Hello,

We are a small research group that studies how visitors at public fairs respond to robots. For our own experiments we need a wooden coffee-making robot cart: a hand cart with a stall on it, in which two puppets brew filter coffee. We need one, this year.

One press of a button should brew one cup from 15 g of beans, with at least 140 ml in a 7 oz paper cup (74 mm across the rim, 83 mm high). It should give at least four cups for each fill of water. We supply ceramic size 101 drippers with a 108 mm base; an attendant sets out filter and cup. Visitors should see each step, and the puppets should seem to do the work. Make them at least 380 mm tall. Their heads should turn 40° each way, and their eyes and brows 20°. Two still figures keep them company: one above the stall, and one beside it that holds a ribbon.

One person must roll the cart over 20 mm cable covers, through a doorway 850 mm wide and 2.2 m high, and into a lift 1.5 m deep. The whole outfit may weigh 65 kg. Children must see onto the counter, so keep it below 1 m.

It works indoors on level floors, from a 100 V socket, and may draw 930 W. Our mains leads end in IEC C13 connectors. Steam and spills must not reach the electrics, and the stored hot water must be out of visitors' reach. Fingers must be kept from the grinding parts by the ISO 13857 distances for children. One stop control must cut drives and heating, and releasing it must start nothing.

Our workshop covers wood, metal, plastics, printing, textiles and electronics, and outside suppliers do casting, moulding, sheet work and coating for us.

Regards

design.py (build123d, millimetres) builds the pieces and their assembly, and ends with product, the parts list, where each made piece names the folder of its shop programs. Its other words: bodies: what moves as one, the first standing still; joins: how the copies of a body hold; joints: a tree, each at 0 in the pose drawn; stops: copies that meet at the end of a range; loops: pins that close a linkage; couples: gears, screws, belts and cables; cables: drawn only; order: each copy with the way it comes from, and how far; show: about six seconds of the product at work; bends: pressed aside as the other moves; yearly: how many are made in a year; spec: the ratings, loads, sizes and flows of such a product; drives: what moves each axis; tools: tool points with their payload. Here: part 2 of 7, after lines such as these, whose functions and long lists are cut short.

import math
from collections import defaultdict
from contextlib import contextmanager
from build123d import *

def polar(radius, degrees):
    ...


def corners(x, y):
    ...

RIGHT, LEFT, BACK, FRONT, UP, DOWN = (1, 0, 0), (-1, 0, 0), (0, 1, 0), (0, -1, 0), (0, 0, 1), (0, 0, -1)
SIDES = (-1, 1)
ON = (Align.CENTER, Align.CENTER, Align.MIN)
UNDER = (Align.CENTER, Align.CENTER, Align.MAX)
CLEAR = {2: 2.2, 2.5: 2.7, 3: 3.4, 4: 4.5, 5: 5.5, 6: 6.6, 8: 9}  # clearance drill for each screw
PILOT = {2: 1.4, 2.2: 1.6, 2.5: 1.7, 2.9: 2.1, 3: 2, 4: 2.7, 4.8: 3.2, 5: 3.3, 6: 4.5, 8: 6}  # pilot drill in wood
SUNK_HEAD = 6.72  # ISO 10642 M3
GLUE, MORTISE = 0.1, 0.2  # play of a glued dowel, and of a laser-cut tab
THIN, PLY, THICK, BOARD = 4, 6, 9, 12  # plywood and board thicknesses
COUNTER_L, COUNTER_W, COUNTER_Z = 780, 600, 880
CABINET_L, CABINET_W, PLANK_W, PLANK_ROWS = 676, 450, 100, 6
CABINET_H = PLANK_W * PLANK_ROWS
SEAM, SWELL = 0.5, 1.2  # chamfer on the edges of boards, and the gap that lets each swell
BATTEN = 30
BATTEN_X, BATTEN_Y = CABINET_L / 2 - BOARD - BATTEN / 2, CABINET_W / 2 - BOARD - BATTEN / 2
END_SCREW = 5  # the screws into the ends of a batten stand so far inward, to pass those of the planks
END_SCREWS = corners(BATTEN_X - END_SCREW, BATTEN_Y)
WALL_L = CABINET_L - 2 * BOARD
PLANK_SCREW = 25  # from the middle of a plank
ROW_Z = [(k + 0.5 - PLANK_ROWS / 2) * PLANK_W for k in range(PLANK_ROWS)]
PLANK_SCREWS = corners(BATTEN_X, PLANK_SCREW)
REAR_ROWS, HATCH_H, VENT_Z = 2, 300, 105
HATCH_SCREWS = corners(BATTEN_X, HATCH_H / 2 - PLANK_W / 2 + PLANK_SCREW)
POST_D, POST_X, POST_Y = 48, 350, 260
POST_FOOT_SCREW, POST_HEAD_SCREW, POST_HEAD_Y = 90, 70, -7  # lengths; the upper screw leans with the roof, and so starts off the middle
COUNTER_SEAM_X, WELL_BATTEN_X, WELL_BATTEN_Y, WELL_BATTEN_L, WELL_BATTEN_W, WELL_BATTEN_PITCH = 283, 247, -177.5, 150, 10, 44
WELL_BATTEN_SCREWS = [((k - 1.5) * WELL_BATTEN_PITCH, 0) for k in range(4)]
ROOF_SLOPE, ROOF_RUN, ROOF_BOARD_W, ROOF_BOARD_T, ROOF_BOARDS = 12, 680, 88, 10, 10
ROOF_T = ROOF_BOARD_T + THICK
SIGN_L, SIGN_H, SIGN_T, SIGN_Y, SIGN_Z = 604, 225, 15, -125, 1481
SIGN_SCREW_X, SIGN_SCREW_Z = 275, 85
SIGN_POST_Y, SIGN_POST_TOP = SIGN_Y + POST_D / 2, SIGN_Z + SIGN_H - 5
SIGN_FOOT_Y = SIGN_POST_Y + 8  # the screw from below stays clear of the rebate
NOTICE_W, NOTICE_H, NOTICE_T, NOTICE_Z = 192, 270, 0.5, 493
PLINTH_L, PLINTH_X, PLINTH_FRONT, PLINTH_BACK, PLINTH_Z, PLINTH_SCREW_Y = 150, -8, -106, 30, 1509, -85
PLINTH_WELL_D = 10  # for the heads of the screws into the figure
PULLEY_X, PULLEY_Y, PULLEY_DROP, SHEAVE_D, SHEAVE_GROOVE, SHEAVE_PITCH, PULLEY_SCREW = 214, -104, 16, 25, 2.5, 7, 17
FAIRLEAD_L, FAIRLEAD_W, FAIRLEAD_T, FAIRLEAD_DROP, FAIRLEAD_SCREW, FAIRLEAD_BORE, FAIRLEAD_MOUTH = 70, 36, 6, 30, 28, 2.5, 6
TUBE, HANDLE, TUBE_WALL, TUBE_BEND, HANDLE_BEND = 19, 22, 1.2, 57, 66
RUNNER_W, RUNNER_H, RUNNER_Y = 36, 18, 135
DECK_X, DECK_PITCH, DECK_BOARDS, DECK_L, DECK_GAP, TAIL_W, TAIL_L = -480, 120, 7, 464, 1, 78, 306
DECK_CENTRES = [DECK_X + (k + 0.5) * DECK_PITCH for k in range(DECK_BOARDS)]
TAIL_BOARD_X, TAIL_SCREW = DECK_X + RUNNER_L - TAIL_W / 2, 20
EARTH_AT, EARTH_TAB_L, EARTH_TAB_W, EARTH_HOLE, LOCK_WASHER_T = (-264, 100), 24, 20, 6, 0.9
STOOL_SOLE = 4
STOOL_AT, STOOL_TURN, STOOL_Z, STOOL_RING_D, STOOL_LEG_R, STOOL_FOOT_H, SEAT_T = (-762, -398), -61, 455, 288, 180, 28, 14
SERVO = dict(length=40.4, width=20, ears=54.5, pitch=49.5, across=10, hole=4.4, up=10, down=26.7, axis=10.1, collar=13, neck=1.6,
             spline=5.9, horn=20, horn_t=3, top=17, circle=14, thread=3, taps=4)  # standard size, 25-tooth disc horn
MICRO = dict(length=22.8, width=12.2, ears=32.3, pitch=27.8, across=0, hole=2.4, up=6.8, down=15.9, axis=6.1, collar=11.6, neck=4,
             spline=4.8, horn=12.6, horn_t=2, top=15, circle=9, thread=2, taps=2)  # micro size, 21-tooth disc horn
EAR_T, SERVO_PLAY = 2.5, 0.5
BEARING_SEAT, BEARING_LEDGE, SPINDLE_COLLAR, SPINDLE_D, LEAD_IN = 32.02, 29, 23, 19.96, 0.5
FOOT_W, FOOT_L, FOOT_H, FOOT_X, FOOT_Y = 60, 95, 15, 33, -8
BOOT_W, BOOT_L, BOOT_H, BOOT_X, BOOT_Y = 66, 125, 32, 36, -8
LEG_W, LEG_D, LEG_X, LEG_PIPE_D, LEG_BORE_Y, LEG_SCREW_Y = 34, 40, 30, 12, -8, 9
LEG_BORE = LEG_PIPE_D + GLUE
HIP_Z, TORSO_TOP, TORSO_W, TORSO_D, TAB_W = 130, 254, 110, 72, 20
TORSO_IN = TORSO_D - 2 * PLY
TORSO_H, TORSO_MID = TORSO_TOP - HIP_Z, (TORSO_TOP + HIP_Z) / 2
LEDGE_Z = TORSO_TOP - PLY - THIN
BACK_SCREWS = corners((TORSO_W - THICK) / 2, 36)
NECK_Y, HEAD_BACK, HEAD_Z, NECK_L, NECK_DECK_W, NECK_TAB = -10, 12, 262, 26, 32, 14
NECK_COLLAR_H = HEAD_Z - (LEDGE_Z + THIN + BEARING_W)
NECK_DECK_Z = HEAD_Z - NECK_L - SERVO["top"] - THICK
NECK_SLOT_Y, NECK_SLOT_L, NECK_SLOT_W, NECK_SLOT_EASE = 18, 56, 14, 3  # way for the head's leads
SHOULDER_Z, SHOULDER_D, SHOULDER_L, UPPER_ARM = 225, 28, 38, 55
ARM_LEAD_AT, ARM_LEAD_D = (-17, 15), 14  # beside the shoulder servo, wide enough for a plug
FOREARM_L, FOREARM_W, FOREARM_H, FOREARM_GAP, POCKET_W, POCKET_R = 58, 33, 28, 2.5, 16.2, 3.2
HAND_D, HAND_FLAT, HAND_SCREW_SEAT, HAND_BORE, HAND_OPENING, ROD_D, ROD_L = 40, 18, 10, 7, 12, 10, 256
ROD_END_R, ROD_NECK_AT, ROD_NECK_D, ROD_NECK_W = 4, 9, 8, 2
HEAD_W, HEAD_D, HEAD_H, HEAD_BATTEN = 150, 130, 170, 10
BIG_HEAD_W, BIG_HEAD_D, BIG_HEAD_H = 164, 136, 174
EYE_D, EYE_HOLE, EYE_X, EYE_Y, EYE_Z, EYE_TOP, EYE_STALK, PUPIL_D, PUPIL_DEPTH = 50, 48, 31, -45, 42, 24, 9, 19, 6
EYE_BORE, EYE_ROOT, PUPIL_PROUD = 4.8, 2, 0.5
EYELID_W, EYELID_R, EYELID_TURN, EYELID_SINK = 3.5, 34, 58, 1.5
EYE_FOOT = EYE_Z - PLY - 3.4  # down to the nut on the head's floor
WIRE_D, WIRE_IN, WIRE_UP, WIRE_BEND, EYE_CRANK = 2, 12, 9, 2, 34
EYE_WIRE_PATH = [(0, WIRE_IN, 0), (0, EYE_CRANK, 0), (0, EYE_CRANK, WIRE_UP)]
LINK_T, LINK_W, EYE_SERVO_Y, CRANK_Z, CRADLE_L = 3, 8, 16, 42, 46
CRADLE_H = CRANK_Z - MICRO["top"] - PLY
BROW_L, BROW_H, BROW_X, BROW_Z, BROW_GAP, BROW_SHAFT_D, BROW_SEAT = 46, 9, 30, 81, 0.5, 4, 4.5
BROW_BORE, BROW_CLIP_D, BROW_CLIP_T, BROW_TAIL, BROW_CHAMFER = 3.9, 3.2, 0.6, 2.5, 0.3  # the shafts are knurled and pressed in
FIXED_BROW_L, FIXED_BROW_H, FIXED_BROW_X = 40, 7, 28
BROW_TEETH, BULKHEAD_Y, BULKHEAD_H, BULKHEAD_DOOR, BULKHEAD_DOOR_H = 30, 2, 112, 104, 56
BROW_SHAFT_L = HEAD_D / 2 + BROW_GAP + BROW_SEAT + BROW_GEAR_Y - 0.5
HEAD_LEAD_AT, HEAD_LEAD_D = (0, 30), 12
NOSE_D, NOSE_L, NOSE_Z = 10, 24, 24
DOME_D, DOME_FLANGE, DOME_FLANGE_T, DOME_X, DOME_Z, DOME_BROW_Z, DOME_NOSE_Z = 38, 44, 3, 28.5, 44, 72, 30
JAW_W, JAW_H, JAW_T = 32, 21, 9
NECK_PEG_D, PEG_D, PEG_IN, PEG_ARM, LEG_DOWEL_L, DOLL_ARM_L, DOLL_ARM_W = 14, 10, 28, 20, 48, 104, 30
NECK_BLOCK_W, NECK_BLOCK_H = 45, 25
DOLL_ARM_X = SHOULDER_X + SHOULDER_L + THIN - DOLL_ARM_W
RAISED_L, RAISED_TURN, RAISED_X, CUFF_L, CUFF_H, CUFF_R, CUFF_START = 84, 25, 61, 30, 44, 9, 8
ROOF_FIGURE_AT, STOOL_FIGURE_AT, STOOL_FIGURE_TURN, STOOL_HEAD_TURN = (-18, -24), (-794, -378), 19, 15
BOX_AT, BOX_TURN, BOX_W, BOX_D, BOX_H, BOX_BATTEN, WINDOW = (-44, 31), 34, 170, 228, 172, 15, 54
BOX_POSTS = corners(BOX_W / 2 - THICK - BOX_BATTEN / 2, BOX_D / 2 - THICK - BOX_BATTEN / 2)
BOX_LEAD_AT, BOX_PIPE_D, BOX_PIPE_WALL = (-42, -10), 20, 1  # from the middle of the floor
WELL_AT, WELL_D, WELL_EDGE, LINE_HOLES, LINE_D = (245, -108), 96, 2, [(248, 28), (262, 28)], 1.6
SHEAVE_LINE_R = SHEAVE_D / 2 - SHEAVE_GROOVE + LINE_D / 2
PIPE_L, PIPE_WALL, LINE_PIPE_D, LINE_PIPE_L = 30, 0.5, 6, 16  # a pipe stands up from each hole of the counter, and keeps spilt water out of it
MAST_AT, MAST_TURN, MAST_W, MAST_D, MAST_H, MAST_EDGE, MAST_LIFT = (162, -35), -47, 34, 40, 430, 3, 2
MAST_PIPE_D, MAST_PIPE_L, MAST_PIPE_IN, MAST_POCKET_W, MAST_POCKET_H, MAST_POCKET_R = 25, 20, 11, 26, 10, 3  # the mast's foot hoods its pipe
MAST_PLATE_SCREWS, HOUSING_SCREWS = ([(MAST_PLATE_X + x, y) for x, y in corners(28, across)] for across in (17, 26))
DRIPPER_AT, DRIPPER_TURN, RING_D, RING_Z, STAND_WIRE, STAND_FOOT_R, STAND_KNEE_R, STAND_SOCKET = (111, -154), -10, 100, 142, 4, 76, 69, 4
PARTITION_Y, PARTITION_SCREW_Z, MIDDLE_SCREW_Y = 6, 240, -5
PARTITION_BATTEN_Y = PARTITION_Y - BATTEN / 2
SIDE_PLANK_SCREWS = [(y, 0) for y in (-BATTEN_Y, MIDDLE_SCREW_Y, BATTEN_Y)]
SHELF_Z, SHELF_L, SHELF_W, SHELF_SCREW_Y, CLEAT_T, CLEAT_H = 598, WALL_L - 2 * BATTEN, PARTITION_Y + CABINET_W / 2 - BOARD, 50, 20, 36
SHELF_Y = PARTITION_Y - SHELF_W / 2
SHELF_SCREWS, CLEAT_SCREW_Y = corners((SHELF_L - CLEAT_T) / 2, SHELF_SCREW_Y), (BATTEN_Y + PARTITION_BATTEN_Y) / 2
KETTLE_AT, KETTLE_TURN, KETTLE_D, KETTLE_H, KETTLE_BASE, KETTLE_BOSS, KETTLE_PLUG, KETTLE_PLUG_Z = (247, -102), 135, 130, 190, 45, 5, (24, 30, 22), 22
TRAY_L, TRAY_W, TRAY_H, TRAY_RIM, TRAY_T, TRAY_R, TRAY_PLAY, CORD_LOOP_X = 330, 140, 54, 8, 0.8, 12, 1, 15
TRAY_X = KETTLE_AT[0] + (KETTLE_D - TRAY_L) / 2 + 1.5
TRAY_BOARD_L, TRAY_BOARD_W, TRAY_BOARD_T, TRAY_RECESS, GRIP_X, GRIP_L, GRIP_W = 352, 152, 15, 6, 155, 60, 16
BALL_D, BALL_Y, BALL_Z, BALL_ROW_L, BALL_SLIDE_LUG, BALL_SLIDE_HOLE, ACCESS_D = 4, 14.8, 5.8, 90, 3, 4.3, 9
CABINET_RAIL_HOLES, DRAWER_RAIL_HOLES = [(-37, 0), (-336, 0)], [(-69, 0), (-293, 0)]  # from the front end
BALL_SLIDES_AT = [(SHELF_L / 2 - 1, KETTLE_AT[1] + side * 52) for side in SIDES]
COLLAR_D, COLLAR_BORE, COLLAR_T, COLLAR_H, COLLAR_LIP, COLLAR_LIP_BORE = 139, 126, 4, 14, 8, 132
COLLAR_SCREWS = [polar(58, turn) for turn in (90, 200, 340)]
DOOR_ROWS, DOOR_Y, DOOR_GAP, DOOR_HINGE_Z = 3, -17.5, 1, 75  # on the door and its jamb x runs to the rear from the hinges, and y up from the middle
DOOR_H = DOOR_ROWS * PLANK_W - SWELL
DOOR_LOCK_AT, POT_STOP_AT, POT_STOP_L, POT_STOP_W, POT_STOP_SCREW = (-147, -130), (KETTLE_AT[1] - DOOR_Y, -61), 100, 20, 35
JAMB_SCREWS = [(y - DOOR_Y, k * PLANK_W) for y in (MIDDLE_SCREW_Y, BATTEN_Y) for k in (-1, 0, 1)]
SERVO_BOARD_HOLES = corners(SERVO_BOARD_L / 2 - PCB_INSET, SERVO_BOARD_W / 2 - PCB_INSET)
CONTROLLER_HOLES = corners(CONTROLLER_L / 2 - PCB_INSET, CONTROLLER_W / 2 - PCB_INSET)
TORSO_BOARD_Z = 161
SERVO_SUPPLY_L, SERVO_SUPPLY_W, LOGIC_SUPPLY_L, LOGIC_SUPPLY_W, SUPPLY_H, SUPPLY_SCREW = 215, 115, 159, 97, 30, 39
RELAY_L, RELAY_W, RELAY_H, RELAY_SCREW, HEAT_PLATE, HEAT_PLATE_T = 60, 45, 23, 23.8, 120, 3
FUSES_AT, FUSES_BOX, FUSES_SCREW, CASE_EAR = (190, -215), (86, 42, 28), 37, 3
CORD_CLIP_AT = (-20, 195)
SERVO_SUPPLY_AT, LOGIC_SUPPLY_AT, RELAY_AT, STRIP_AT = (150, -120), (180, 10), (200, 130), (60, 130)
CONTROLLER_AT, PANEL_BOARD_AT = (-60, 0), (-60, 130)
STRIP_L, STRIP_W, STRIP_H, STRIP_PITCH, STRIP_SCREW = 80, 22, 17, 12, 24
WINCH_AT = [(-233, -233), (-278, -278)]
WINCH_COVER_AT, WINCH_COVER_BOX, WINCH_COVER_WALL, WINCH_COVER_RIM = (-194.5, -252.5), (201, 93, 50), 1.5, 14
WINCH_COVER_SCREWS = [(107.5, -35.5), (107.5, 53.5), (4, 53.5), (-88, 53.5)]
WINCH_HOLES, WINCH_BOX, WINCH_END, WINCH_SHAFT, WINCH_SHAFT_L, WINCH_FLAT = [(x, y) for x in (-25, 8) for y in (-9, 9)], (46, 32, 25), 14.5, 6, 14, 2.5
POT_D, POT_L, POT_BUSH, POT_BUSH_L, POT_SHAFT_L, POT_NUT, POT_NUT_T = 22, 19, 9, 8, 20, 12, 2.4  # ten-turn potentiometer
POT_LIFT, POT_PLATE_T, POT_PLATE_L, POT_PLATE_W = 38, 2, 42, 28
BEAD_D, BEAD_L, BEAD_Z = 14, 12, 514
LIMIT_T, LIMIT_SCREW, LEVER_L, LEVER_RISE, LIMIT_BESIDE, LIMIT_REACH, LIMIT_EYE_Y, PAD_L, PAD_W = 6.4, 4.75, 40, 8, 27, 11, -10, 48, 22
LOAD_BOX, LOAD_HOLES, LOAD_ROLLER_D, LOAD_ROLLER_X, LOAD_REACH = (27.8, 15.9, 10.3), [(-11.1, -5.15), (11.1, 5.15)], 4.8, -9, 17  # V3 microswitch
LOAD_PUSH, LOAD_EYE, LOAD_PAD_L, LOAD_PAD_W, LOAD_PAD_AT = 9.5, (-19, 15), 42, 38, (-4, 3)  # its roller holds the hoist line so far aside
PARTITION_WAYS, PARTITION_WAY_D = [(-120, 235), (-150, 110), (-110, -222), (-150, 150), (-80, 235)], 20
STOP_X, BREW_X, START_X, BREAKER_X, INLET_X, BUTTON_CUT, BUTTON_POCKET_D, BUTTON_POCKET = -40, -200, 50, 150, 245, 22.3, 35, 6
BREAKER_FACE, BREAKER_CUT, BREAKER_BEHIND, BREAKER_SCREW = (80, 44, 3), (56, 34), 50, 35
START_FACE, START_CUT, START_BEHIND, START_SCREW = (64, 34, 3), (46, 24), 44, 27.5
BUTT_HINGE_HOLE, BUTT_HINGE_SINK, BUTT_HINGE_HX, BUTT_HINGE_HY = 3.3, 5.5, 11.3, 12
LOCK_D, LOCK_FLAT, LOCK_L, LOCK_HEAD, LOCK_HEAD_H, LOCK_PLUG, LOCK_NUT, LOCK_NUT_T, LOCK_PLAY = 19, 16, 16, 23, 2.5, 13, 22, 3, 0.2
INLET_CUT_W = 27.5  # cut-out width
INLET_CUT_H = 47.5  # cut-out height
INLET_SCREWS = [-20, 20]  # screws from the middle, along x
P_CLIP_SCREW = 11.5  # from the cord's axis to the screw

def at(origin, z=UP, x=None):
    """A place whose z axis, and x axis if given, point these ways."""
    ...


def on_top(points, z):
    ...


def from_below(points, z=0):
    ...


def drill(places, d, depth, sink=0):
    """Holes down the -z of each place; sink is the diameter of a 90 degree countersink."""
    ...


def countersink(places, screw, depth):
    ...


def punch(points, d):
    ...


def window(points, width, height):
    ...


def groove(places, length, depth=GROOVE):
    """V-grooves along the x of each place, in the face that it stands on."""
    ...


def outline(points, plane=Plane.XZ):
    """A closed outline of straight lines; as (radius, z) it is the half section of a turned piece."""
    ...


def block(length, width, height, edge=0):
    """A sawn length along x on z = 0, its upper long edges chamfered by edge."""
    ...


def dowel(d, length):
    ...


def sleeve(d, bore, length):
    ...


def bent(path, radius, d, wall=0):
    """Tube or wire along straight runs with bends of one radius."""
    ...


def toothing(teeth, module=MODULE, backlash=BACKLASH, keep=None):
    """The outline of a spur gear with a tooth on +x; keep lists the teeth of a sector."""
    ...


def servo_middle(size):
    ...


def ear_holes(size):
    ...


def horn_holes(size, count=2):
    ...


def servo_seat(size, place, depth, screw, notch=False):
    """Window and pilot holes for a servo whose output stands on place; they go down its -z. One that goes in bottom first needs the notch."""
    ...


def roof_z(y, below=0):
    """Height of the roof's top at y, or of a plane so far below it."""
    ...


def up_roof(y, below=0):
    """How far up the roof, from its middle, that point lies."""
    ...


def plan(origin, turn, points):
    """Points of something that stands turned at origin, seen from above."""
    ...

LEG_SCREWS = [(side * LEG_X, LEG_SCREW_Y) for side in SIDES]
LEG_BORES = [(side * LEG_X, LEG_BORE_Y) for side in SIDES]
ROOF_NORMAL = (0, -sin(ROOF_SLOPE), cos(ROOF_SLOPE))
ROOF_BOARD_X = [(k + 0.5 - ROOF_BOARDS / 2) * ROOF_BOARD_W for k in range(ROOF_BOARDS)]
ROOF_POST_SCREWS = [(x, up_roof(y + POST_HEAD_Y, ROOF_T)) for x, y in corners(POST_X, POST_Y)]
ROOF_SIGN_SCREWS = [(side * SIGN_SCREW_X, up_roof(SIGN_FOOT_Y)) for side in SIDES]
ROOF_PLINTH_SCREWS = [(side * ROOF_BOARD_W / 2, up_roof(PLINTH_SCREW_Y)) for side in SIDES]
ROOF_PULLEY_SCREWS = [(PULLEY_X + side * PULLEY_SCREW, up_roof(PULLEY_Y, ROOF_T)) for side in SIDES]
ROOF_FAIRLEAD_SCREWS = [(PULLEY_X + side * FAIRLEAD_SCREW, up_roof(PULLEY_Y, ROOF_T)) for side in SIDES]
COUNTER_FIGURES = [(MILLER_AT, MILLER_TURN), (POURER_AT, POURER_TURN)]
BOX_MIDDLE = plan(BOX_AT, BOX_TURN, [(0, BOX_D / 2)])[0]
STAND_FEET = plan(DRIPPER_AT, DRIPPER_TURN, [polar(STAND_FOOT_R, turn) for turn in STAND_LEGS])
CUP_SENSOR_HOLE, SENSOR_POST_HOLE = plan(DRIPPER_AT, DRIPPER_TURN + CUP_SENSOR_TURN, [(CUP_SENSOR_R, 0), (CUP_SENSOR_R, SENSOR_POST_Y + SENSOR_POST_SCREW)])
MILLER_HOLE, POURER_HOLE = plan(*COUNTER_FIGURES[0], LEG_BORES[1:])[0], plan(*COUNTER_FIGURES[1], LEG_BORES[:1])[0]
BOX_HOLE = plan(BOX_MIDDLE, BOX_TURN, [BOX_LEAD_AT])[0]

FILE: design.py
def deck_board(length, width, sill=False, screws=(0,)):
    with BuildPart() as board:
        Box(length, width - DECK_GAP, BOARD, align=ON)
        countersink(on_top([(side * RUNNER_Y, y) for side in SIDES for y in screws], BOARD), 3, BOARD)
        if sill:
            countersink(from_below([(side * BATTEN_Y, BATTEN_X - END_SCREW - DECK_CENTRES[-1]) for side in SIDES]), 4, BOARD)
            drill([Pos(EARTH_AT[1], -EARTH_AT[0] - DECK_CENTRES[-1], BOARD)], EARTH_HOLE, BOARD)  # for the earth wire; under the kettle it is a drain
    return board.part


def make_deck_board():
    return deck_board(DECK_L, DECK_PITCH)


def make_sill_board():
    return deck_board(DECK_L, DECK_PITCH, sill=True)


def make_tail_board():
    return deck_board(TAIL_L, TAIL_W, screws=(-TAIL_SCREW, TAIL_SCREW))


def make_stool_frame():
    ring_z, top = STOOL_Z - TUBE / 2, STOOL_Z - SEAT_T - TUBE / 2
    leg = bent([(STOOL_RING_D / 4, 0, top), (STOOL_LEG_R, 0, top), (STOOL_LEG_R, 0, STOOL_SOLE)], 36, TUBE)
    with BuildPart() as frame:
        with Locations((0, 0, ring_z)):
            Torus(STOOL_RING_D / 2, TUBE / 2)
        with PolarLocations(0, 4):
            add(leg)
    return frame.part


def make_stool_seat():
    with BuildPart() as seat:
        Cylinder((STOOL_RING_D - TUBE) / 2, SEAT_T, align=UNDER)
        fillet(seat.edges().sort_by(Axis.Z)[-1], 5)
    return seat.part


def make_stool_foot():
    with BuildPart() as cap:
        Cylinder((TUBE + 3) / 2, STOOL_FOOT_H, align=ON)
        drill([Pos(0, 0, STOOL_FOOT_H)], TUBE, STOOL_FOOT_H - STOOL_SOLE)
    return cap.part


# ---------------------------------------------------------------- cabinet, counter and roof


def make_corner_batten():
    with BuildPart() as batten:
        Box(CABINET_H, BATTEN, BATTEN)
        drill([Pos(z + side * PLANK_SCREW, 0, BATTEN / 2) for z in ROW_Z for side in SIDES], PILOT[3], 20)
        drill([at((z, BATTEN / 2, 0), BACK) for z in ROW_Z], PILOT[3], 20)
        drill([at((side * CABINET_H / 2, -END_SCREW, 0), (side, 0, 0)) for side in SIDES], PILOT[4], 30)
        drill([at((0, -BATTEN / 2, 0), FRONT)], PILOT[4], 22)
    return batten.part


def make_plank():
    with BuildPart() as plank:
        add(block(WALL_L, PLANK_W - SWELL, BOARD, SEAM))
        countersink(on_top(PLANK_SCREWS, BOARD), 3, BOARD)
    return plank.part


def make_side_plank():
    with BuildPart() as plank:
        add(block(CABINET_W, PLANK_W - SWELL, BOARD, SEAM))
        countersink(on_top(SIDE_PLANK_SCREWS, BOARD), 3, BOARD)
    return plank.part


def hinge_screws(side):
    return [(side * BUTT_HINGE_HX, z + y) for z in (-DOOR_HINGE_Z, DOOR_HINGE_Z) for y in (-BUTT_HINGE_HY, BUTT_HINGE_HY)]


def door_panel(side):
    """The door, or its jamb: grooved to go on with the planks."""
    width = CABINET_W / 2 - side * DOOR_Y - DOOR_GAP / 2
    middle = side * (width + DOOR_GAP) / 2
    with BuildPart() as panel:
        with Locations((middle, 0)):
            Box(width, DOOR_H, BOARD, align=ON)
        groove(on_top([(middle, way * PLANK_W / 2) for way in SIDES], BOARD), width)
        drill(on_top(hinge_screws(side), BOARD), PILOT[3], BOARD)
    return panel.part


def make_door():
    with BuildPart() as door:
        add(door_panel(-1))
        with BuildSketch():
            with Locations(DOOR_LOCK_AT):
                Circle((LOCK_D + LOCK_PLAY) / 2)
                Rectangle(LOCK_FLAT + LOCK_PLAY, 2 * LOCK_D, mode=Mode.INTERSECT)
        extrude(amount=BOARD, mode=Mode.SUBTRACT)
        drill(from_below(shifted(POT_STOP_AT, pair(POT_STOP_SCREW))), PILOT[3], 9)
    return door.part


def make_jamb():
    with BuildPart() as jamb:
        add(door_panel(1))
        countersink(on_top(JAMB_SCREWS, BOARD), 3, BOARD)
    return jamb.part


def make_pot_stop():
    """With the door shut it keeps the drawer in, and so the kettle under the well."""
    with BuildPart() as stop:
        Box(POT_STOP_L, POT_STOP_W, BOARD, align=ON)
        countersink(on_top(pair(POT_STOP_SCREW), BOARD), 3, BOARD)
    return stop.part


def make_hatch():
    with BuildPart() as hatch:
        with BuildSketch():
            Rectangle(WALL_L - 1, HATCH_H - 1)
            with Locations(*[(0, side * VENT_Z) for side in SIDES]):
                with GridLocations(90, 24, 5, 2):
                    SlotOverall(60, 8, mode=Mode.SUBTRACT)  # air for the supplies, in below and out above
        extrude(amount=PLY)
        countersink(on_top(HATCH_SCREWS, PLY), 3, PLY)
    return hatch.part


def make_switch_panel():
    """As thick as the planks, so that it takes a blow on the stop; it is thinned only where the buttons clamp it."""
    buttons = [(STOP_X, 0), (BREW_X, 0)]
    with BuildPart() as panel:
        with BuildSketch():
            Rectangle(WALL_L, PLANK_W)
            punch(buttons, BUTTON_CUT)  # 22 mm push buttons
            for x, cut, screw in ((START_X, START_CUT, START_SCREW), (BREAKER_X, BREAKER_CUT, BREAKER_SCREW)):  # no-volt-release switch, earth-leakage breaker
                window([(x, 0)], *cut)
                punch(shifted((x, 0), pair(screw)), CLEAR[3])
            window([(INLET_X, 0)], INLET_CUT_W, INLET_CUT_H)  # IEC C14 inlet with switch and fuse
            punch([(INLET_X + x, 0) for x in INLET_SCREWS], CLEAR[3])
        extrude(amount=BOARD)
        drill(from_below(buttons), BUTTON_POCKET_D, BUTTON_POCKET)
        countersink(on_top(PLANK_SCREWS, BOARD), 3, BOARD)
    return panel.part


def make_partition_batten():
    """z points to the partition, y to the planks."""
    with BuildPart() as batten:
        Box(CABINET_H, BATTEN, BATTEN)
        drill([Pos(side * PARTITION_SCREW_Z, 0, BATTEN / 2) for side in SIDES], PILOT[3], 20)
        drill([at((z, BATTEN / 2, MIDDLE_SCREW_Y - PARTITION_BATTEN_Y), BACK) for z in ROW_Z], PILOT[3], 20)
        drill([at((0, -BATTEN / 2, 0), FRONT)], PILOT[4], 22)
    return batten.part


def make_cleat():
    """It is screwed from its +y face to the corner batten and the partition batten."""
    with BuildPart() as cleat:
        Box(SHELF_W - 1, CLEAT_T, CLEAT_H)
        drill(on_top(pair(SHELF_SCREW_Y), CLEAT_H / 2), PILOT[3], 16)
        countersink([at((x, CLEAT_T / 2, 0), BACK) for x, _ in pair(CLEAT_SCREW_Y)], 4, CLEAT_T)
    return cleat.part


def on_slides(holes, origin=(0, 0)):
    """These holes of both ball slides, as seen from origin."""
    return [point for x, y in BALL_SLIDES_AT for point in shifted((x - origin[0], y - origin[1]), holes)]


def make_shelf():
    with BuildPart() as shelf:
        Box(SHELF_L - 1, SHELF_W - 1, BOARD, align=ON)
        countersink(on_top(SHELF_SCREWS, BOARD), 3, BOARD)
        drill(on_top(on_slides(CABINET_RAIL_HOLES, (0, SHELF_Y)), BOARD), PILOT[4], BOARD)
    return shelf.part


def make_tray_board():
    """The kettle's drawer: the tray stands in its recess, and the fingers hook into its slot from below."""
    middle = (TRAY_X, KETTLE_AT[1])
    with BuildPart() as board:
        Box(TRAY_BOARD_L, TRAY_BOARD_W, TRAY_BOARD_T, align=ON)
        with BuildSketch(Plane.XY.offset(TRAY_BOARD_T)):
            RectangleRounded(TRAY_L + 2 * TRAY_PLAY, TRAY_W + 2 * TRAY_PLAY, TRAY_R + TRAY_PLAY)
        extrude(amount=-TRAY_RECESS, mode=Mode.SUBTRACT)
        with BuildSketch():
            with Locations((GRIP_X, 0)):
                SlotOverall(GRIP_L, GRIP_W, rotation=90)
        extrude(amount=TRAY_BOARD_T, mode=Mode.SUBTRACT)
        drill(from_below(on_slides(DRAWER_RAIL_HOLES, middle)), PILOT[4], TRAY_BOARD_T)
        drill(from_below(on_slides(CABINET_RAIL_HOLES[:1], middle)), ACCESS_D, TRAY_BOARD_T)
    return board.part


COLLAR_WELL = (WELL_AT[0] - KETTLE_AT[0], WELL_AT[1] - KETTLE_AT[1])


def make_well_collar():
    """Hangs under z = 0 and leads the steam from the kettle's rim into the well; the lip at -x is the rim's stop."""
    with BuildPart() as collar:
        Cylinder(COLLAR_D / 2, COLLAR_H + COLLAR_LIP, align=UNDER)
        drill(from_below([(0, 0)], -COLLAR_H - COLLAR_LIP), COLLAR_LIP_BORE, COLLAR_LIP)
        drill(from_below([(0, 0)], -COLLAR_H), COLLAR_BORE, COLLAR_H - COLLAR_T)
        with Locations((0, 0, -COLLAR_H)):
            Box(COLLAR_D, COLLAR_D + 2, COLLAR_LIP, align=(Align.MIN, Align.CENTER, Align.MAX), mode=Mode.SUBTRACT)
        drill(on_top([COLLAR_WELL], 0), WELL_D, COLLAR_T)
        countersink(from_below(COLLAR_SCREWS, -COLLAR_T), 3, COLLAR_T)
    return collar.part


def make_well_batten():
    """Ties the counter across its seam, in front of the well."""
    with BuildPart() as batten:
        Box(WELL_BATTEN_L, WELL_BATTEN_W, BOARD, align=ON)
        drill(on_top(WELL_BATTEN_SCREWS, BOARD), PILOT[2.5], BOARD)
    return batten.part


def make_box_pipe():
    return sleeve(BOX_PIPE_D, BOX_PIPE_D - 2 * BOX_PIPE_WALL, PIPE_L)


def make_leg_pipe():
    return sleeve(LEG_PIPE_D, LEG_PIPE_D - 2 * PIPE_WALL, PIPE_L)


def make_line_pipe():
    return sleeve(LINE_PIPE_D, LINE_PIPE_D - 2 * PIPE_WALL, LINE_PIPE_L)


def make_mast_pipe():
    return sleeve(MAST_PIPE_D, MAST_PIPE_D - 2 * PIPE_WALL, MAST_PIPE_L)


def shifted(origin, points):
    return plan(origin, 0, points)


def pair(pitch):
    return [(-pitch, 0), (pitch, 0)]


def make_partition():
    with BuildPart() as partition:
        with BuildSketch():
            Rectangle(WALL_L - 1, CABINET_H - 1)
            punch(PARTITION_WAYS, PARTITION_WAY_D)
            punch(WINCH_AT, 11)
            punch(shifted(WINCH_COVER_AT, WINCH_COVER_SCREWS), CLEAR[3])
            punch([p for origin in WINCH_AT for p in plan(origin, 180, WINCH_HOLES)], CLEAR[3])
            punch(shifted(SERVO_SUPPLY_AT, pair(SUPPLY_SCREW)) + shifted(LOGIC_SUPPLY_AT, pair(SUPPLY_SCREW)), CLEAR[3])
            punch(shifted(RELAY_AT, pair(RELAY_SCREW)) + shifted(CORD_CLIP_AT, [(0, P_CLIP_SCREW)]), CLEAR[4])
            punch(shifted(FUSES_AT, pair(FUSES_SCREW)), CLEAR[3])
            punch(shifted(CONTROLLER_AT, CONTROLLER_HOLES) + shifted(PANEL_BOARD_AT, SERVO_BOARD_HOLES) + shifted(STRIP_AT, pair(STRIP_SCREW)), CLEAR[3])
        extrude(amount=PLY)
        countersink(on_top(corners(BATTEN_X, PARTITION_SCREW_Z), PLY), 3, PLY)
    return partition.part


def make_switch_pad():
    """Carries a limit switch, and the eye that leads the line past its lever; turned over, it serves the upper switch."""
    with BuildPart() as pad:
        with Locations((14 - PAD_L / 2, 6 - PAD_W / 2)):
            Box(PAD_L, PAD_W, THICK)
        drill(on_top(pair(LIMIT_SCREW), THICK / 2), PILOT[2.2], THICK)
        drill([Pos(-LIMIT_BESIDE, LIMIT_EYE_Y, THICK / 2)], PILOT[2], THICK)
    return pad.part


def make_load_pad():
    """Carries the load switch, and the eye that keeps the line on its roller."""
    with BuildPart() as pad:
        with Locations(LOAD_PAD_AT):
            Box(LOAD_PAD_L, LOAD_PAD_W, BOARD, align=ON)
        drill(on_top(LOAD_HOLES, BOARD), PILOT[2.9], BOARD)
        drill(on_top([LOAD_EYE], BOARD), PILOT[2], BOARD)
    return pad.part


def make_bead():
    return sleeve(BEAD_D, 2, BEAD_L)


def make_winch_cover():
    """Keeps steam and spills off both winch motors; z = 0 is the partition. Deck and batten leave room for a rim on two sides only."""
    length, width, height = WINCH_COVER_BOX
    with BuildPart() as cover:
        Box(length, width, height, align=UNDER)
        with Locations((-length / 2, -width / 2, 0)):
            Box(length + WINCH_COVER_RIM, width + WINCH_COVER_RIM, CASE_EAR, align=(Align.MIN, Align.MIN, Align.MAX))
        Box(length - 2 * WINCH_COVER_WALL, width - 2 * WINCH_COVER_WALL, 2 * (height - WINCH_COVER_WALL), mode=Mode.SUBTRACT)
        drill(on_top(WINCH_COVER_SCREWS, 0), CLEAR[3], CASE_EAR)
    return cover.part


def make_pot_plate():
    """The drum's axis is the origin."""
    with BuildPart() as plate:
        with BuildSketch():
            with Locations((POT_NUT - POT_PLATE_L / 2, 0)):
                RectangleRounded(POT_PLATE_L, POT_PLATE_W, 4)
            punch([(0, 0)], POT_BUSH + 0.3)
            punch(WINCH_HOLES[:2], CLEAR[3])
        extrude(amount=POT_PLATE_T)
    return plate.part


def make_heat_plate():
    with BuildPart() as plate:
        with BuildSketch():
            RectangleRounded(HEAT_PLATE, HEAT_PLATE, 5)
            punch(pair(RELAY_SCREW), CLEAR[4])
        extrude(amount=HEAT_PLATE_T)
    return plate.part


def make_counter():
    with BuildPart() as counter:
        with BuildSketch():
            Rectangle(COUNTER_L, COUNTER_W)
            punch([MAST_AT], MAST_PIPE_D + GLUE)
        extrude(amount=BOARD)
        drill(on_top([WELL_AT], BOARD), WELL_D, BOARD, WELL_D + 2 * WELL_EDGE)
        groove([Pos(COUNTER_SEAM_X, 0, BOARD) * Rot(0, 0, 90)], COUNTER_W, SEAM)
        for holes, pipe in ((LINE_HOLES + [CUP_SENSOR_HOLE], LINE_PIPE_D), ([MILLER_HOLE, POURER_HOLE], LEG_PIPE_D), ([BOX_HOLE], BOX_PIPE_D)):
            drill(on_top(holes, BOARD), pipe + GLUE, BOARD)
        drill(on_top(STAND_FEET, BOARD), STAND_WIRE + 0.5, STAND_SOCKET)
        countersink(on_top(END_SCREWS, BOARD), 4, BOARD)
        countersink(on_top(shifted((WELL_BATTEN_X, WELL_BATTEN_Y), WELL_BATTEN_SCREWS), BOARD), 2.5, BOARD)
        countersink(from_below(corners(POST_X, POST_Y)), 8, BOARD)
        countersink(from_below([p for figure in COUNTER_FIGURES for p in plan(*figure, LEG_SCREWS)] + plan(BOX_MIDDLE, BOX_TURN, BOX_POSTS) + [SENSOR_POST_HOLE]), 4, BOARD)
        drill(from_below(shifted(MAST_AT, HOUSING_SCREWS)), PILOT[4], 10)
        drill(from_below(shifted(KETTLE_AT, COLLAR_SCREWS)), PILOT[3], 9)
    return counter.part


def post_length(y):
    return roof_z(y, ROOF_T) - COUNTER_Z


def post(length):
    with BuildPart() as piece:
        Cylinder(POST_D / 2, length + POST_D, align=ON)
        split(bisect_by=Plane((0, 0, length), z_dir=ROOF_NORMAL), keep=Keep.BOTTOM)
        drill([at((0, POST_HEAD_Y, length + roof_z(POST_HEAD_Y) - roof_z(0)), ROOF_NORMAL)], PILOT[6], POST_HEAD_SCREW - THICK + 1)
        drill(from_below([(0, 0)]), PILOT[8], POST_FOOT_SCREW - BOARD + 1)
    return piece.part


def make_front_post():
    return post(post_length(-POST_Y))


def make_rear_post():
    return post(post_length(POST_Y))


def make_roof_deck():
    with BuildPart() as deck:
        Box(ROOF_BOARDS * ROOF_BOARD_W, ROOF_RUN, THICK, align=ON)
        countersink(on_top(ROOF_POST_SCREWS, THICK), 6, THICK)
        countersink(from_below(ROOF_SIGN_SCREWS), 5, THICK)
        countersink(from_below(ROOF_PLINTH_SCREWS), 4, THICK)
        drill(from_below(ROOF_PULLEY_SCREWS), PILOT[2.9], THICK)
        drill(from_below(ROOF_FAIRLEAD_SCREWS), PILOT[3], THICK)
    return deck.part


def roof_board(hole=None, screw=0):
    with BuildPart() as board:
        add(block(ROOF_RUN, ROOF_BOARD_W - SWELL, ROOF_BOARD_T, SEAM))
        if hole:
            drill(on_top([hole], ROOF_BOARD_T), CLEAR[screw], ROOF_BOARD_T)
    return board.part


def make_roof_board():
    return roof_board()


def make_left_sign_board():
    return roof_board((up_roof(SIGN_FOOT_Y), ROOF_BOARD_X[1] + SIGN_SCREW_X), 5)


def make_right_sign_board():
    return roof_board((up_roof(SIGN_FOOT_Y), ROOF_BOARD_X[-2] - SIGN_SCREW_X), 5)


def make_plinth_board():
    return roof_board((up_roof(PLINTH_SCREW_Y), 0), 4)


def make_sign():
    with BuildPart() as sign:
        Box(SIGN_L, SIGN_H, SIGN_T, align=ON)
        countersink(on_top(corners(SIGN_SCREW_X, SIGN_SCREW_Z), SIGN_T), 4, SIGN_T)
    return sign.part


def make_sign_post():
    foot, face = roof_z(SIGN_POST_Y), SIGN_T - POST_D / 2
    with BuildPart() as piece:
        Cylinder(POST_D / 2, 2 * (SIGN_POST_TOP - foot))
        split(bisect_by=Plane((0, 0, 0), z_dir=ROOF_NORMAL))
        with Locations((0, face, SIGN_Z - foot)):
            Box(POST_D, POST_D, SIGN_H, align=(Align.CENTER, Align.MAX, Align.MIN), mode=Mode.SUBTRACT)  # rebate for the sign
        drill([at((0, face, SIGN_Z - foot + SIGN_H / 2 + side * SIGN_SCREW_Z), FRONT) for side in SIDES], PILOT[4], 16)
        drill([at((0, SIGN_FOOT_Y - SIGN_POST_Y, roof_z(SIGN_FOOT_Y) - foot), -Vector(ROOF_NORMAL))], PILOT[5], 28)
    return piece.part

PLINTH_SECTION = [(PLINTH_FRONT, roof_z(PLINTH_FRONT) - PLINTH_Z), (PLINTH_BACK, roof_z(PLINTH_BACK) - PLINTH_Z), (PLINTH_BACK, 0), (PLINTH_FRONT, 0)]


def make_plinth():
    with BuildPart() as plinth:
        extrude(outline(PLINTH_SECTION, Plane.YZ), amount=PLINTH_L / 2, both=True)
        drill([at((x - PLINTH_X, PLINTH_SCREW_Y, roof_z(PLINTH_SCREW_Y) - PLINTH_Z), -Vector(ROOF_NORMAL)) for x, _ in ROOF_PLINTH_SCREWS], PILOT[4], 23)
        drill([Pos(x - PLINTH_X, y, 0) for x, y in shifted(ROOF_FIGURE_AT, LEG_SCREWS)], CLEAR[4], 30)
        drill([Pos(x - PLINTH_X, y, -PLY) for x, y in shifted(ROOF_FIGURE_AT, LEG_SCREWS)], PLINTH_WELL_D, 30)
    return plinth.part


def make_notice():
    return block(NOTICE_W, NOTICE_H, NOTICE_T)


def make_pulley_block():
    inside = 2 * SHEAVE_PITCH + 1
    with BuildPart() as bracket:
        Box(2 * PULLEY_SCREW + 10, 16, 1.5, align=ON)
        with Locations(*[(side * (inside + 1.5) / 2, 0, 0) for side in SIDES]):
            Box(1.5, 12, PULLEY_DROP + 6, align=ON)
        with Locations(at((0, 0, PULLEY_DROP), RIGHT)):
            Cylinder(2.5, inside + 5)
        drill(on_top(pair(PULLEY_SCREW), 1.5), 3.2, 1.5)
    return bracket.part


def make_sheave():
    with BuildPart() as sheave:
        Cylinder(SHEAVE_D / 2, 2 * SHEAVE_PITCH)
        with Locations(*[(0, 0, side * SHEAVE_PITCH / 2) for side in SIDES]):
            Torus(SHEAVE_D / 2, SHEAVE_GROOVE, mode=Mode.SUBTRACT)
        drill([Pos(0, 0, SHEAVE_PITCH)], 5.1, 2 * SHEAVE_PITCH)
    return sheave.part


FAIRLEAD_WAYS = corners(SHEAVE_PITCH / 2, SHEAVE_LINE_R)


def make_fairlead():
    """Leads each line straight into its groove and out of it, wherever the mast stands; it lies too close to the rims to let one jump."""
    with BuildPart() as plate:
        Box(FAIRLEAD_L, FAIRLEAD_W, FAIRLEAD_T, align=ON)
        drill(on_top(FAIRLEAD_WAYS, FAIRLEAD_T) + from_below(FAIRLEAD_WAYS), FAIRLEAD_BORE, FAIRLEAD_T, FAIRLEAD_MOUTH)
        countersink(on_top(pair(FAIRLEAD_SCREW), FAIRLEAD_T), 3, FAIRLEAD_T)
    return plate.part


# ---------------------------------------------------------------- puppets


def foot(width, length, height, offset):
    """The leg stands offset from the middle, toward the other foot; turned over, it is the other foot."""
    with BuildPart() as piece:
        Box(width, length, height)
        drill([Pos(offset[0], offset[1] + LEG_SCREW_Y, height / 2)], CLEAR[4], height)
        drill([Pos(offset[0], offset[1] + LEG_BORE_Y, height / 2)], LEG_BORE, height)
    return piece.part


def make_foot():
    return foot(FOOT_W, FOOT_L, FOOT_H, (LEG_X - FOOT_X, -FOOT_Y))


def make_boot():
    with BuildPart() as boot:
        Box(BOOT_W, BOOT_L, BOOT_H)
        drill([Pos(LEG_X - BOOT_X, LEG_BORE_Y - BOOT_Y, BOOT_H / 2)], LEG_BORE, BOOT_H)
    return boot.part


def make_leg():
    length = HIP_Z - FOOT_H
    with BuildPart() as leg:
        Box(LEG_W, LEG_D, length, align=ON)
        drill([Pos(0, LEG_BORE_Y, length)], LEG_BORE, length)
        drill([Pos(0, LEG_SCREW_Y, length), at((0, LEG_SCREW_Y, 0), DOWN)], PILOT[4], 30)
    return leg.part


def torso_plate():
    """The plan of the torso between its front and back, notched for the tabs of the sides."""
    with BuildSketch() as sketch:
        Rectangle(TORSO_W, TORSO_IN)
        window(pair((TORSO_W - THICK) / 2), THICK, TAB_W + MORTISE)
    return sketch.sketch


def make_hip_plate():
    with BuildPart() as plate:
        extrude(torso_plate(), amount=PLY)
        drill(on_top(LEG_BORES, PLY), LEG_BORE, PLY)
        countersink(on_top(LEG_SCREWS, PLY), 4, PLY)
    return plate.part


def neck_plate(bore, thickness, ease=0):
    with BuildPart() as plate:
        with BuildSketch():
            add(torso_plate())
            punch([(0, NECK_Y)], bore)
            with Locations((0, NECK_SLOT_Y)):
                SlotOverall(NECK_SLOT_L + ease, NECK_SLOT_W + ease, mode=Mode.SUBTRACT)
        extrude(amount=thickness)
    return plate.part


def make_bearing_ledge():
    return neck_plate(BEARING_LEDGE, THIN)


def make_shoulder_plate():
    """Its slot is wider than that of the ledge, so that the head's leads rub on wood only."""
    return neck_plate(BEARING_SEAT, PLY, NECK_SLOT_EASE)


def make_torso_side():
    """x runs up from the shoulder's axis."""
    low, high = HIP_Z - SHOULDER_Z, TORSO_TOP - SHOULDER_Z
    with BuildPart() as side:
        with BuildSketch():
            with Locations((low + PLY, 0)):
                Rectangle(LEDGE_Z - HIP_Z - PLY, TORSO_IN, align=(Align.MIN, Align.CENTER))
            with Locations((low, 0)):
                Rectangle(high - low, TAB_W, align=(Align.MIN, Align.CENTER))
            punch([(ARM_LEAD_AT[0], way * ARM_LEAD_AT[1]) for way in SIDES], ARM_LEAD_D)
        extrude(amount=THICK)
        servo_seat(SERVO, Pos(0, 0, THICK), THICK, 2.9)
        drill([at((TORSO_MID + z - SHOULDER_Z, way * TORSO_IN / 2, THICK / 2), (0, way, 0)) for _, z in BACK_SCREWS[1:3] for way in SIDES], PILOT[2.5], 12)
    return side.part


def make_neck_deck():
    """x runs forward from the middle of the torso."""
    with BuildPart() as deck:
        with BuildSketch():
            Rectangle(TORSO_IN, NECK_DECK_W)
            Rectangle(TORSO_D, NECK_TAB)
        extrude(amount=THICK)
        servo_seat(SERVO, Pos(-NECK_Y, 0, THICK), THICK, 2.9, notch=True)
    return deck.part


def torso_wall(with_board):
    with BuildPart() as wall:
        with BuildSketch():
            Rectangle(TORSO_W, TORSO_H)
            window([(0, NECK_DECK_Z + THICK / 2 - TORSO_MID)], NECK_TAB + MORTISE, THICK + MORTISE)
        extrude(amount=PLY)
        countersink(on_top(BACK_SCREWS, PLY), 2.5, PLY)
        if with_board:
            drill(from_below(shifted((0, TORSO_BOARD_Z - TORSO_MID), SERVO_BOARD_HOLES)), CLEAR[3], PLY)
    return wall.part


def make_chest():
    return torso_wall(True)


def make_back():
    return torso_wall(False)


def spindle(journal, length, screws):
    """Runs in 6804 bearings and is bolted down on a servo's horn; z = 0 is the horn."""
    r, collar = SPINDLE_D / 2, SPINDLE_COLLAR / 2
    with BuildPart() as piece:
        revolve(outline([(0, 0), (r - LEAD_IN, 0), (r, LEAD_IN), (r, journal), (collar, journal), (collar, length), (0, length)]))
        drill(on_top(horn_holes(SERVO, screws), length), 3.2, length)
    return piece.part


def make_neck():
    return spindle(NECK_L - NECK_COLLAR_H, NECK_L, 4)


def make_shoulder():
    with BuildPart() as shoulder:
        Cylinder(SHOULDER_D / 2, SHOULDER_L, align=ON)
        drill(on_top(horn_holes(SERVO), SHOULDER_L), CLEAR[3], SHOULDER_L)
    return shoulder.part


def make_upper_arm():
    """x runs from the shoulder to the elbow."""
    with BuildPart() as arm:
        with BuildSketch():
            with Locations((UPPER_ARM / 2, 0)):
                SlotCenterToCenter(UPPER_ARM, SHOULDER_D)
        extrude(amount=THIN)
        drill(on_top(horn_holes(SERVO), THIN), CLEAR[3], THIN, SUNK_HEAD)
        drill(on_top(shifted((UPPER_ARM, 0), horn_holes(MICRO)), THIN), CLEAR[2], THIN)
    return arm.part


FOREARM_LEDGE = FOREARM_W + FOREARM_GAP - MICRO["top"] + EAR_T


def make_forearm():
    """-x runs from the elbow to the wrist. The servo is let in from -z, where its lead and plug come out, and its horn looks through at +z."""
    with BuildPart() as forearm:
        with BuildSketch():
            Rectangle(FOREARM_L, FOREARM_H, align=(Align.MAX, Align.CENTER))
            Circle(FOREARM_H / 2)
        extrude(amount=FOREARM_W)
        for depth, length in ((FOREARM_LEDGE, MICRO["ears"]), (FOREARM_W, MICRO["length"])):
            with BuildSketch():
                with Locations((servo_middle(MICRO), 0)):
                    RectangleRounded(length + SERVO_PLAY, POCKET_W, POCKET_R)
            extrude(amount=depth, mode=Mode.SUBTRACT)
        drill(from_below(ear_holes(MICRO), FOREARM_LEDGE), PILOT[2.2], 8)
        drill([at((-FOREARM_L, 0, FOREARM_W / 2), LEFT)], PILOT[3], 22)
    return forearm.part


HAND_WRIST = math.sqrt(HAND_D**2 - HAND_FLAT**2) / 2


def hand(grip=0):
    """A ball with a flat for the wrist at -z; its screw lies behind the cross hole."""
    with BuildPart() as ball:
        Sphere(HAND_D / 2)
        split(bisect_by=Plane.XY.offset(-HAND_WRIST))
        drill([Pos(0, 0, HAND_D / 2)], HAND_BORE, HAND_D / 2 + HAND_SCREW_SEAT)
        drill([Pos(0, 0, -HAND_SCREW_SEAT)], CLEAR[3], HAND_D)
        if grip:
            drill([at((HAND_D / 2, 0, 0), RIGHT)], grip, HAND_D)
    return ball.part


def make_hand():
    return hand(ROD_D + GLUE)


def make_open_hand():
    """The rod, or the two lines, run loose in it."""
    return hand(HAND_OPENING)


def make_plain_hand():
    return hand()


def make_rod():
    with BuildPart() as rod:
        Cylinder(ROD_D / 2, ROD_L, align=ON)
        fillet(rod.edges().filter_by(GeomType.CIRCLE), ROD_END_R)
        with Locations((0, 0, ROD_NECK_AT), (0, 0, ROD_L - ROD_NECK_AT - ROD_NECK_W)):
            add(sleeve(2 * ROD_D, ROD_NECK_D, ROD_NECK_W), mode=Mode.SUBTRACT)
    return rod.part


def head_screws(width, height):
    """Middles of the corner battens, on a panel whose lower edge is y = 0."""
    return [(side * (width / 2 - THIN - HEAD_BATTEN / 2), y) for side in SIDES for y in (PLY + HEAD_BATTEN / 2, height - THIN - HEAD_BATTEN / 2)]


def head_panel(width, height, screwed=False, holes=(), mouth=False):
    with BuildPart() as panel:
        with BuildSketch():
            Rectangle(width, height, align=(Align.CENTER, Align.MIN))
            for points, d in holes:
                punch(points, d)
            if mouth:
                window([(0, 0)], JAW_W + 1, 2 * JAW_H + 2)
        extrude(amount=THIN)
        if screwed:
            countersink(on_top(head_screws(width, height), THIN), 2, THIN)
    return panel.part


def head_batten(length):
    with BuildPart() as batten:
        Box(length, HEAD_BATTEN, HEAD_BATTEN)
        drill([at((side * length / 2, 0, 0), (side, 0, 0)) for side in SIDES], PILOT[2], 13)
    return batten.part


EYES = [(side * EYE_X, EYE_Z) for side in SIDES]


def eyelid(side):
    """A crescent across the upper, outer edge of the eye's hole."""
    x, y = polar(EYELID_R + EYELID_W - EYE_HOLE / 2, EYELID_TURN)
    with BuildSketch() as sketch:
        with Locations((side * EYE_X, EYE_Z)):
            Circle(EYE_HOLE / 2 + EYELID_W)
        punch([(side * (EYE_X - x), EYE_Z - y)], 2 * EYELID_R)
    return sketch.sketch


def make_face_panel():
    brows = [(side * BROW_X, BROW_Z) for side in SIDES]
    with BuildPart() as face:
        add(head_panel(HEAD_W - 2 * THIN, HEAD_H, holes=[(EYES, EYE_HOLE), (brows, BROW_SHAFT_D + 0.3), ([(0, NOSE_Z)], NOSE_D + GLUE)]))
        for side in SIDES:
            extrude(eyelid(side), amount=THIN - EYELID_SINK, dir=UP)  # the lids are fixed, and part of the face
    return face.part


def make_head_back():
    return head_panel(HEAD_W - 2 * THIN, HEAD_H)


def make_head_side():
    return head_panel(HEAD_D, HEAD_H, screwed=True)


def make_head_top():
    return block(HEAD_W - 2 * THIN, HEAD_D - 2 * THIN, THIN)


def make_head_batten():
    return head_batten(HEAD_W - 2 * THIN)


BULKHEAD_W = HEAD_W - 2 * THIN - 1
BULKHEAD_TABS, BULKHEAD_TAB_W = pair((BULKHEAD_W + BULKHEAD_DOOR) / 4), 10


def make_head_floor():
    with BuildPart() as floor:
        with BuildSketch():
            Rectangle(HEAD_W - 2 * THIN, HEAD_D - 2 * THIN)
            punch([(side * EYE_X, EYE_Y) for side in SIDES], 4.2)
            punch([HEAD_LEAD_AT], HEAD_LEAD_D)
            window(shifted((0, BULKHEAD_Y + PLY / 2), BULKHEAD_TABS), BULKHEAD_TAB_W + MORTISE, PLY + MORTISE)
        extrude(amount=PLY)
        drill(on_top(shifted((0, -HEAD_BACK), horn_holes(SERVO, 4)), PLY), CLEAR[3], PLY)
    return floor.part


def make_bulkhead():
    """Stands across the head, over the eye link; it carries the brow servo and the second brow shaft."""
    with BuildPart() as bulkhead:
        with BuildSketch():
            with Locations((0, PLY)):
                Rectangle(BULKHEAD_W, BULKHEAD_H - PLY, align=(Align.CENTER, Align.MIN))
            with Locations(*BULKHEAD_TABS):
                Rectangle(BULKHEAD_TAB_W, PLY, align=(Align.CENTER, Align.MIN))
            window([(0, 0)], BULKHEAD_DOOR, 2 * BULKHEAD_DOOR_H)
            punch([(BROW_X, BROW_Z)], BROW_SHAFT_D + 0.3)
        extrude(amount=PLY)
        servo_seat(MICRO, Pos(-BROW_X, BROW_Z, PLY) * Rot(0, 0, 180), PLY, 2.2)
    return bulkhead.part


def make_cradle():
    """Holds the eye servo upright by its ears; y runs up from the head's floor."""
    with BuildPart() as cradle:
        with BuildSketch():
            with Locations((servo_middle(MICRO), 0)):
                Rectangle(CRADLE_L, CRADLE_H, align=(Align.CENTER, Align.MIN))
            window([(servo_middle(MICRO), CRADLE_H)], MICRO["length"] + SERVO_PLAY, 2 * MICRO["down"] + 1)
        extrude(amount=BOARD)
        drill([at((x, CRADLE_H, BOARD / 2), BACK) for x, _ in ear_holes(MICRO)], PILOT[2.2], 8)
    return cradle.part


def make_eye_crank():
    with BuildPart() as crank:
        with BuildSketch():
            Circle(MICRO["horn"] / 2 + 1.5)
            with Locations((0, EYE_CRANK / 2)):
                SlotCenterToCenter(EYE_CRANK, LINK_W, rotation=90)
            punch(horn_holes(MICRO), CLEAR[2])
        extrude(amount=LINK_T)
        drill([Pos(0, EYE_CRANK, LINK_T)], 2, LINK_T)  # M2
    return crank.part


def make_eye_link():
    """A U round the servo; its origin is the crank pin."""
    reach = EYE_SERVO_Y - EYE_Y
    with BuildPart() as link:
        with BuildSketch():
            SlotCenterToCenter(2 * EYE_X, LINK_W)
            with Locations(*[(side * EYE_X, -reach / 2) for side in SIDES]):
                SlotCenterToCenter(reach, LINK_W, rotation=90)
            punch([(0, 0)] + [(side * EYE_X, -reach) for side in SIDES], WIRE_D + 0.25)
        extrude(amount=LINK_T)
    return link.part


def make_eye_wire():
    return bent(EYE_WIRE_PATH, WIRE_BEND, WIRE_D)


def make_eyeball():
    with BuildPart() as eye:
        Sphere(EYE_D / 2)
        Cylinder(EYE_STALK / 2, EYE_FOOT, align=UNDER)
        fillet(eye.edges().filter_by(GeomType.CIRCLE).filter_by(lambda edge: edge.is_closed).sort_by(Axis.Z)[1], EYE_ROOT)
        split(bisect_by=Plane.XY.offset(EYE_TOP), keep=Keep.BOTTOM)
        drill([Pos(0, 0, EYE_TOP)], EYE_BORE, EYE_TOP + EYE_FOOT)
        drill([at((0, -EYE_D / 2, 0), FRONT)], PUPIL_D + GLUE, PUPIL_DEPTH)
        drill([at((0, EYE_D / 2, 0), BACK)], WIRE_D + GLUE, EYE_D / 2 - WIRE_IN)
    return eye.part


def make_pupil():
    with BuildPart() as pupil:
        Cylinder(PUPIL_D / 2, 2 * PUPIL_DEPTH, align=ON)
        with Locations((0, 0, PUPIL_DEPTH + PUPIL_PROUD - EYE_D / 2)):
            Sphere(EYE_D / 2, mode=Mode.INTERSECT)
    return pupil.part


def make_nose():
    with BuildPart() as nose:
        Cylinder(NOSE_D / 2, NOSE_L, align=ON)
        fillet(nose.edges().sort_by(Axis.Z)[-1], NOSE_D / 2 - 1)
    return nose.part


def make_brow():
    with BuildPart() as brow:
        Box(BROW_L, BROW_H, PLY, align=ON)
        drill(from_below([(0, 0)]), BROW_BORE, BROW_SEAT)
    return brow.part


def make_fixed_brow():
    return block(FIXED_BROW_L, FIXED_BROW_H, THIN)


def brow_shaft(length, groove=0):
    r, neck = BROW_SHAFT_D / 2, BROW_CLIP_D / 2
    seat = [(r, groove - BROW_CLIP_T - 0.05), (neck, groove - BROW_CLIP_T - 0.05), (neck, groove), (r, groove)] if groove else []
    with BuildPart() as shaft:
        revolve(outline([(0, 0), (r - BROW_CHAMFER, 0), (r, BROW_CHAMFER), *seat, (r, length - BROW_CHAMFER), (r - BROW_CHAMFER, length), (0, length)]))
    return shaft.part


BROW_AXLE_L = HEAD_D / 2 + BROW_GAP + BROW_SEAT + BULKHEAD_Y + PLY + 0.1 + BROW_TAIL


def make_brow_shaft():
    return brow_shaft(BROW_SHAFT_L)


def make_brow_axle():
    return brow_shaft(BROW_AXLE_L, BROW_TAIL)


def make_brow_gear():
    with BuildPart() as gear:
        extrude(toothing(BROW_TEETH), amount=THIN)
        drill([Pos(0, 0, THIN)], BROW_BORE, THIN)
        drill(on_top(horn_holes(MICRO), THIN), CLEAR[2], THIN)
    return gear.part


def make_big_face():
    eyes = [(side * DOME_X, DOME_Z) for side in SIDES]
    return head_panel(BIG_HEAD_W, BIG_HEAD_H, True, [(eyes, DOME_D + 2), ([(0, DOME_NOSE_Z)], NOSE_D + GLUE)], mouth=True)


def make_big_head_back():
    return head_panel(BIG_HEAD_W, BIG_HEAD_H, screwed=True)


def make_big_head_side():
    return head_panel(BIG_HEAD_D - 2 * THIN, BIG_HEAD_H)


def make_big_head_top():
    return block(BIG_HEAD_W - 2 * THIN, BIG_HEAD_D - 2 * THIN, THIN)


def make_big_head_floor():
    with BuildPart() as floor:
        Box(BIG_HEAD_W - 2 * THIN, BIG_HEAD_D - 2 * THIN, PLY, align=ON)
        drill([Pos(0, -HEAD_BACK, PLY)], NECK_PEG_D + GLUE, PLY)
    return floor.part


def make_big_head_batten():
    return head_batten(BIG_HEAD_D - 2 * THIN)


DOME_H = EYE_D / 2 - math.sqrt(EYE_D**2 - DOME_D**2) / 2


def make_dome_eye():
    with BuildPart() as eye:
        with Locations((0, 0, DOME_H - EYE_D / 2)):
            Sphere(EYE_D / 2)
        split(bisect_by=Plane.XY)
        Cylinder(DOME_FLANGE / 2, DOME_FLANGE_T, align=UNDER)
        drill([Pos(0, 0, DOME_H)], PUPIL_D + GLUE, PUPIL_DEPTH)
    return eye.part


def make_jaw():
    return block(JAW_W, JAW_H, JAW_T)


def make_trunk():
    """The solid torso of an inert figure; z = 0 is the hip."""
    with BuildPart() as trunk:
        Box(TORSO_W, TORSO_D, TORSO_H, align=ON)
        drill([Pos(0, NECK_Y, TORSO_H)], NECK_PEG_D + GLUE, PEG_IN)
        drill([at((side * TORSO_W / 2, 0, SHOULDER_Z - HIP_Z), (side, 0, 0)) for side in SIDES], PEG_D + GLUE, PEG_IN)
        drill(from_below(LEG_BORES), LEG_BORE, LEG_DOWEL_L / 2)
    return trunk.part


def make_neck_peg():
    return dowel(NECK_PEG_D, PEG_IN + HEAD_Z - TORSO_TOP + PLY + NECK_BLOCK_H)


def make_neck_block():
    with BuildPart() as socket:
        Box(NECK_BLOCK_W, NECK_BLOCK_W, NECK_BLOCK_H, align=ON)
        drill([Pos(0, 0, NECK_BLOCK_H)], NECK_PEG_D + GLUE, NECK_BLOCK_H)
    return socket.part


def make_arm_peg():
    return dowel(PEG_D, PEG_IN + DOLL_ARM_X - TORSO_W / 2 + PEG_ARM)


def make_short_peg():
    return dowel(PEG_D, PEG_IN + RAISED_X - TORSO_W / 2 + PEG_ARM)


def make_leg_dowel():
    return dowel(LEG_BORE - GLUE, LEG_DOWEL_L)
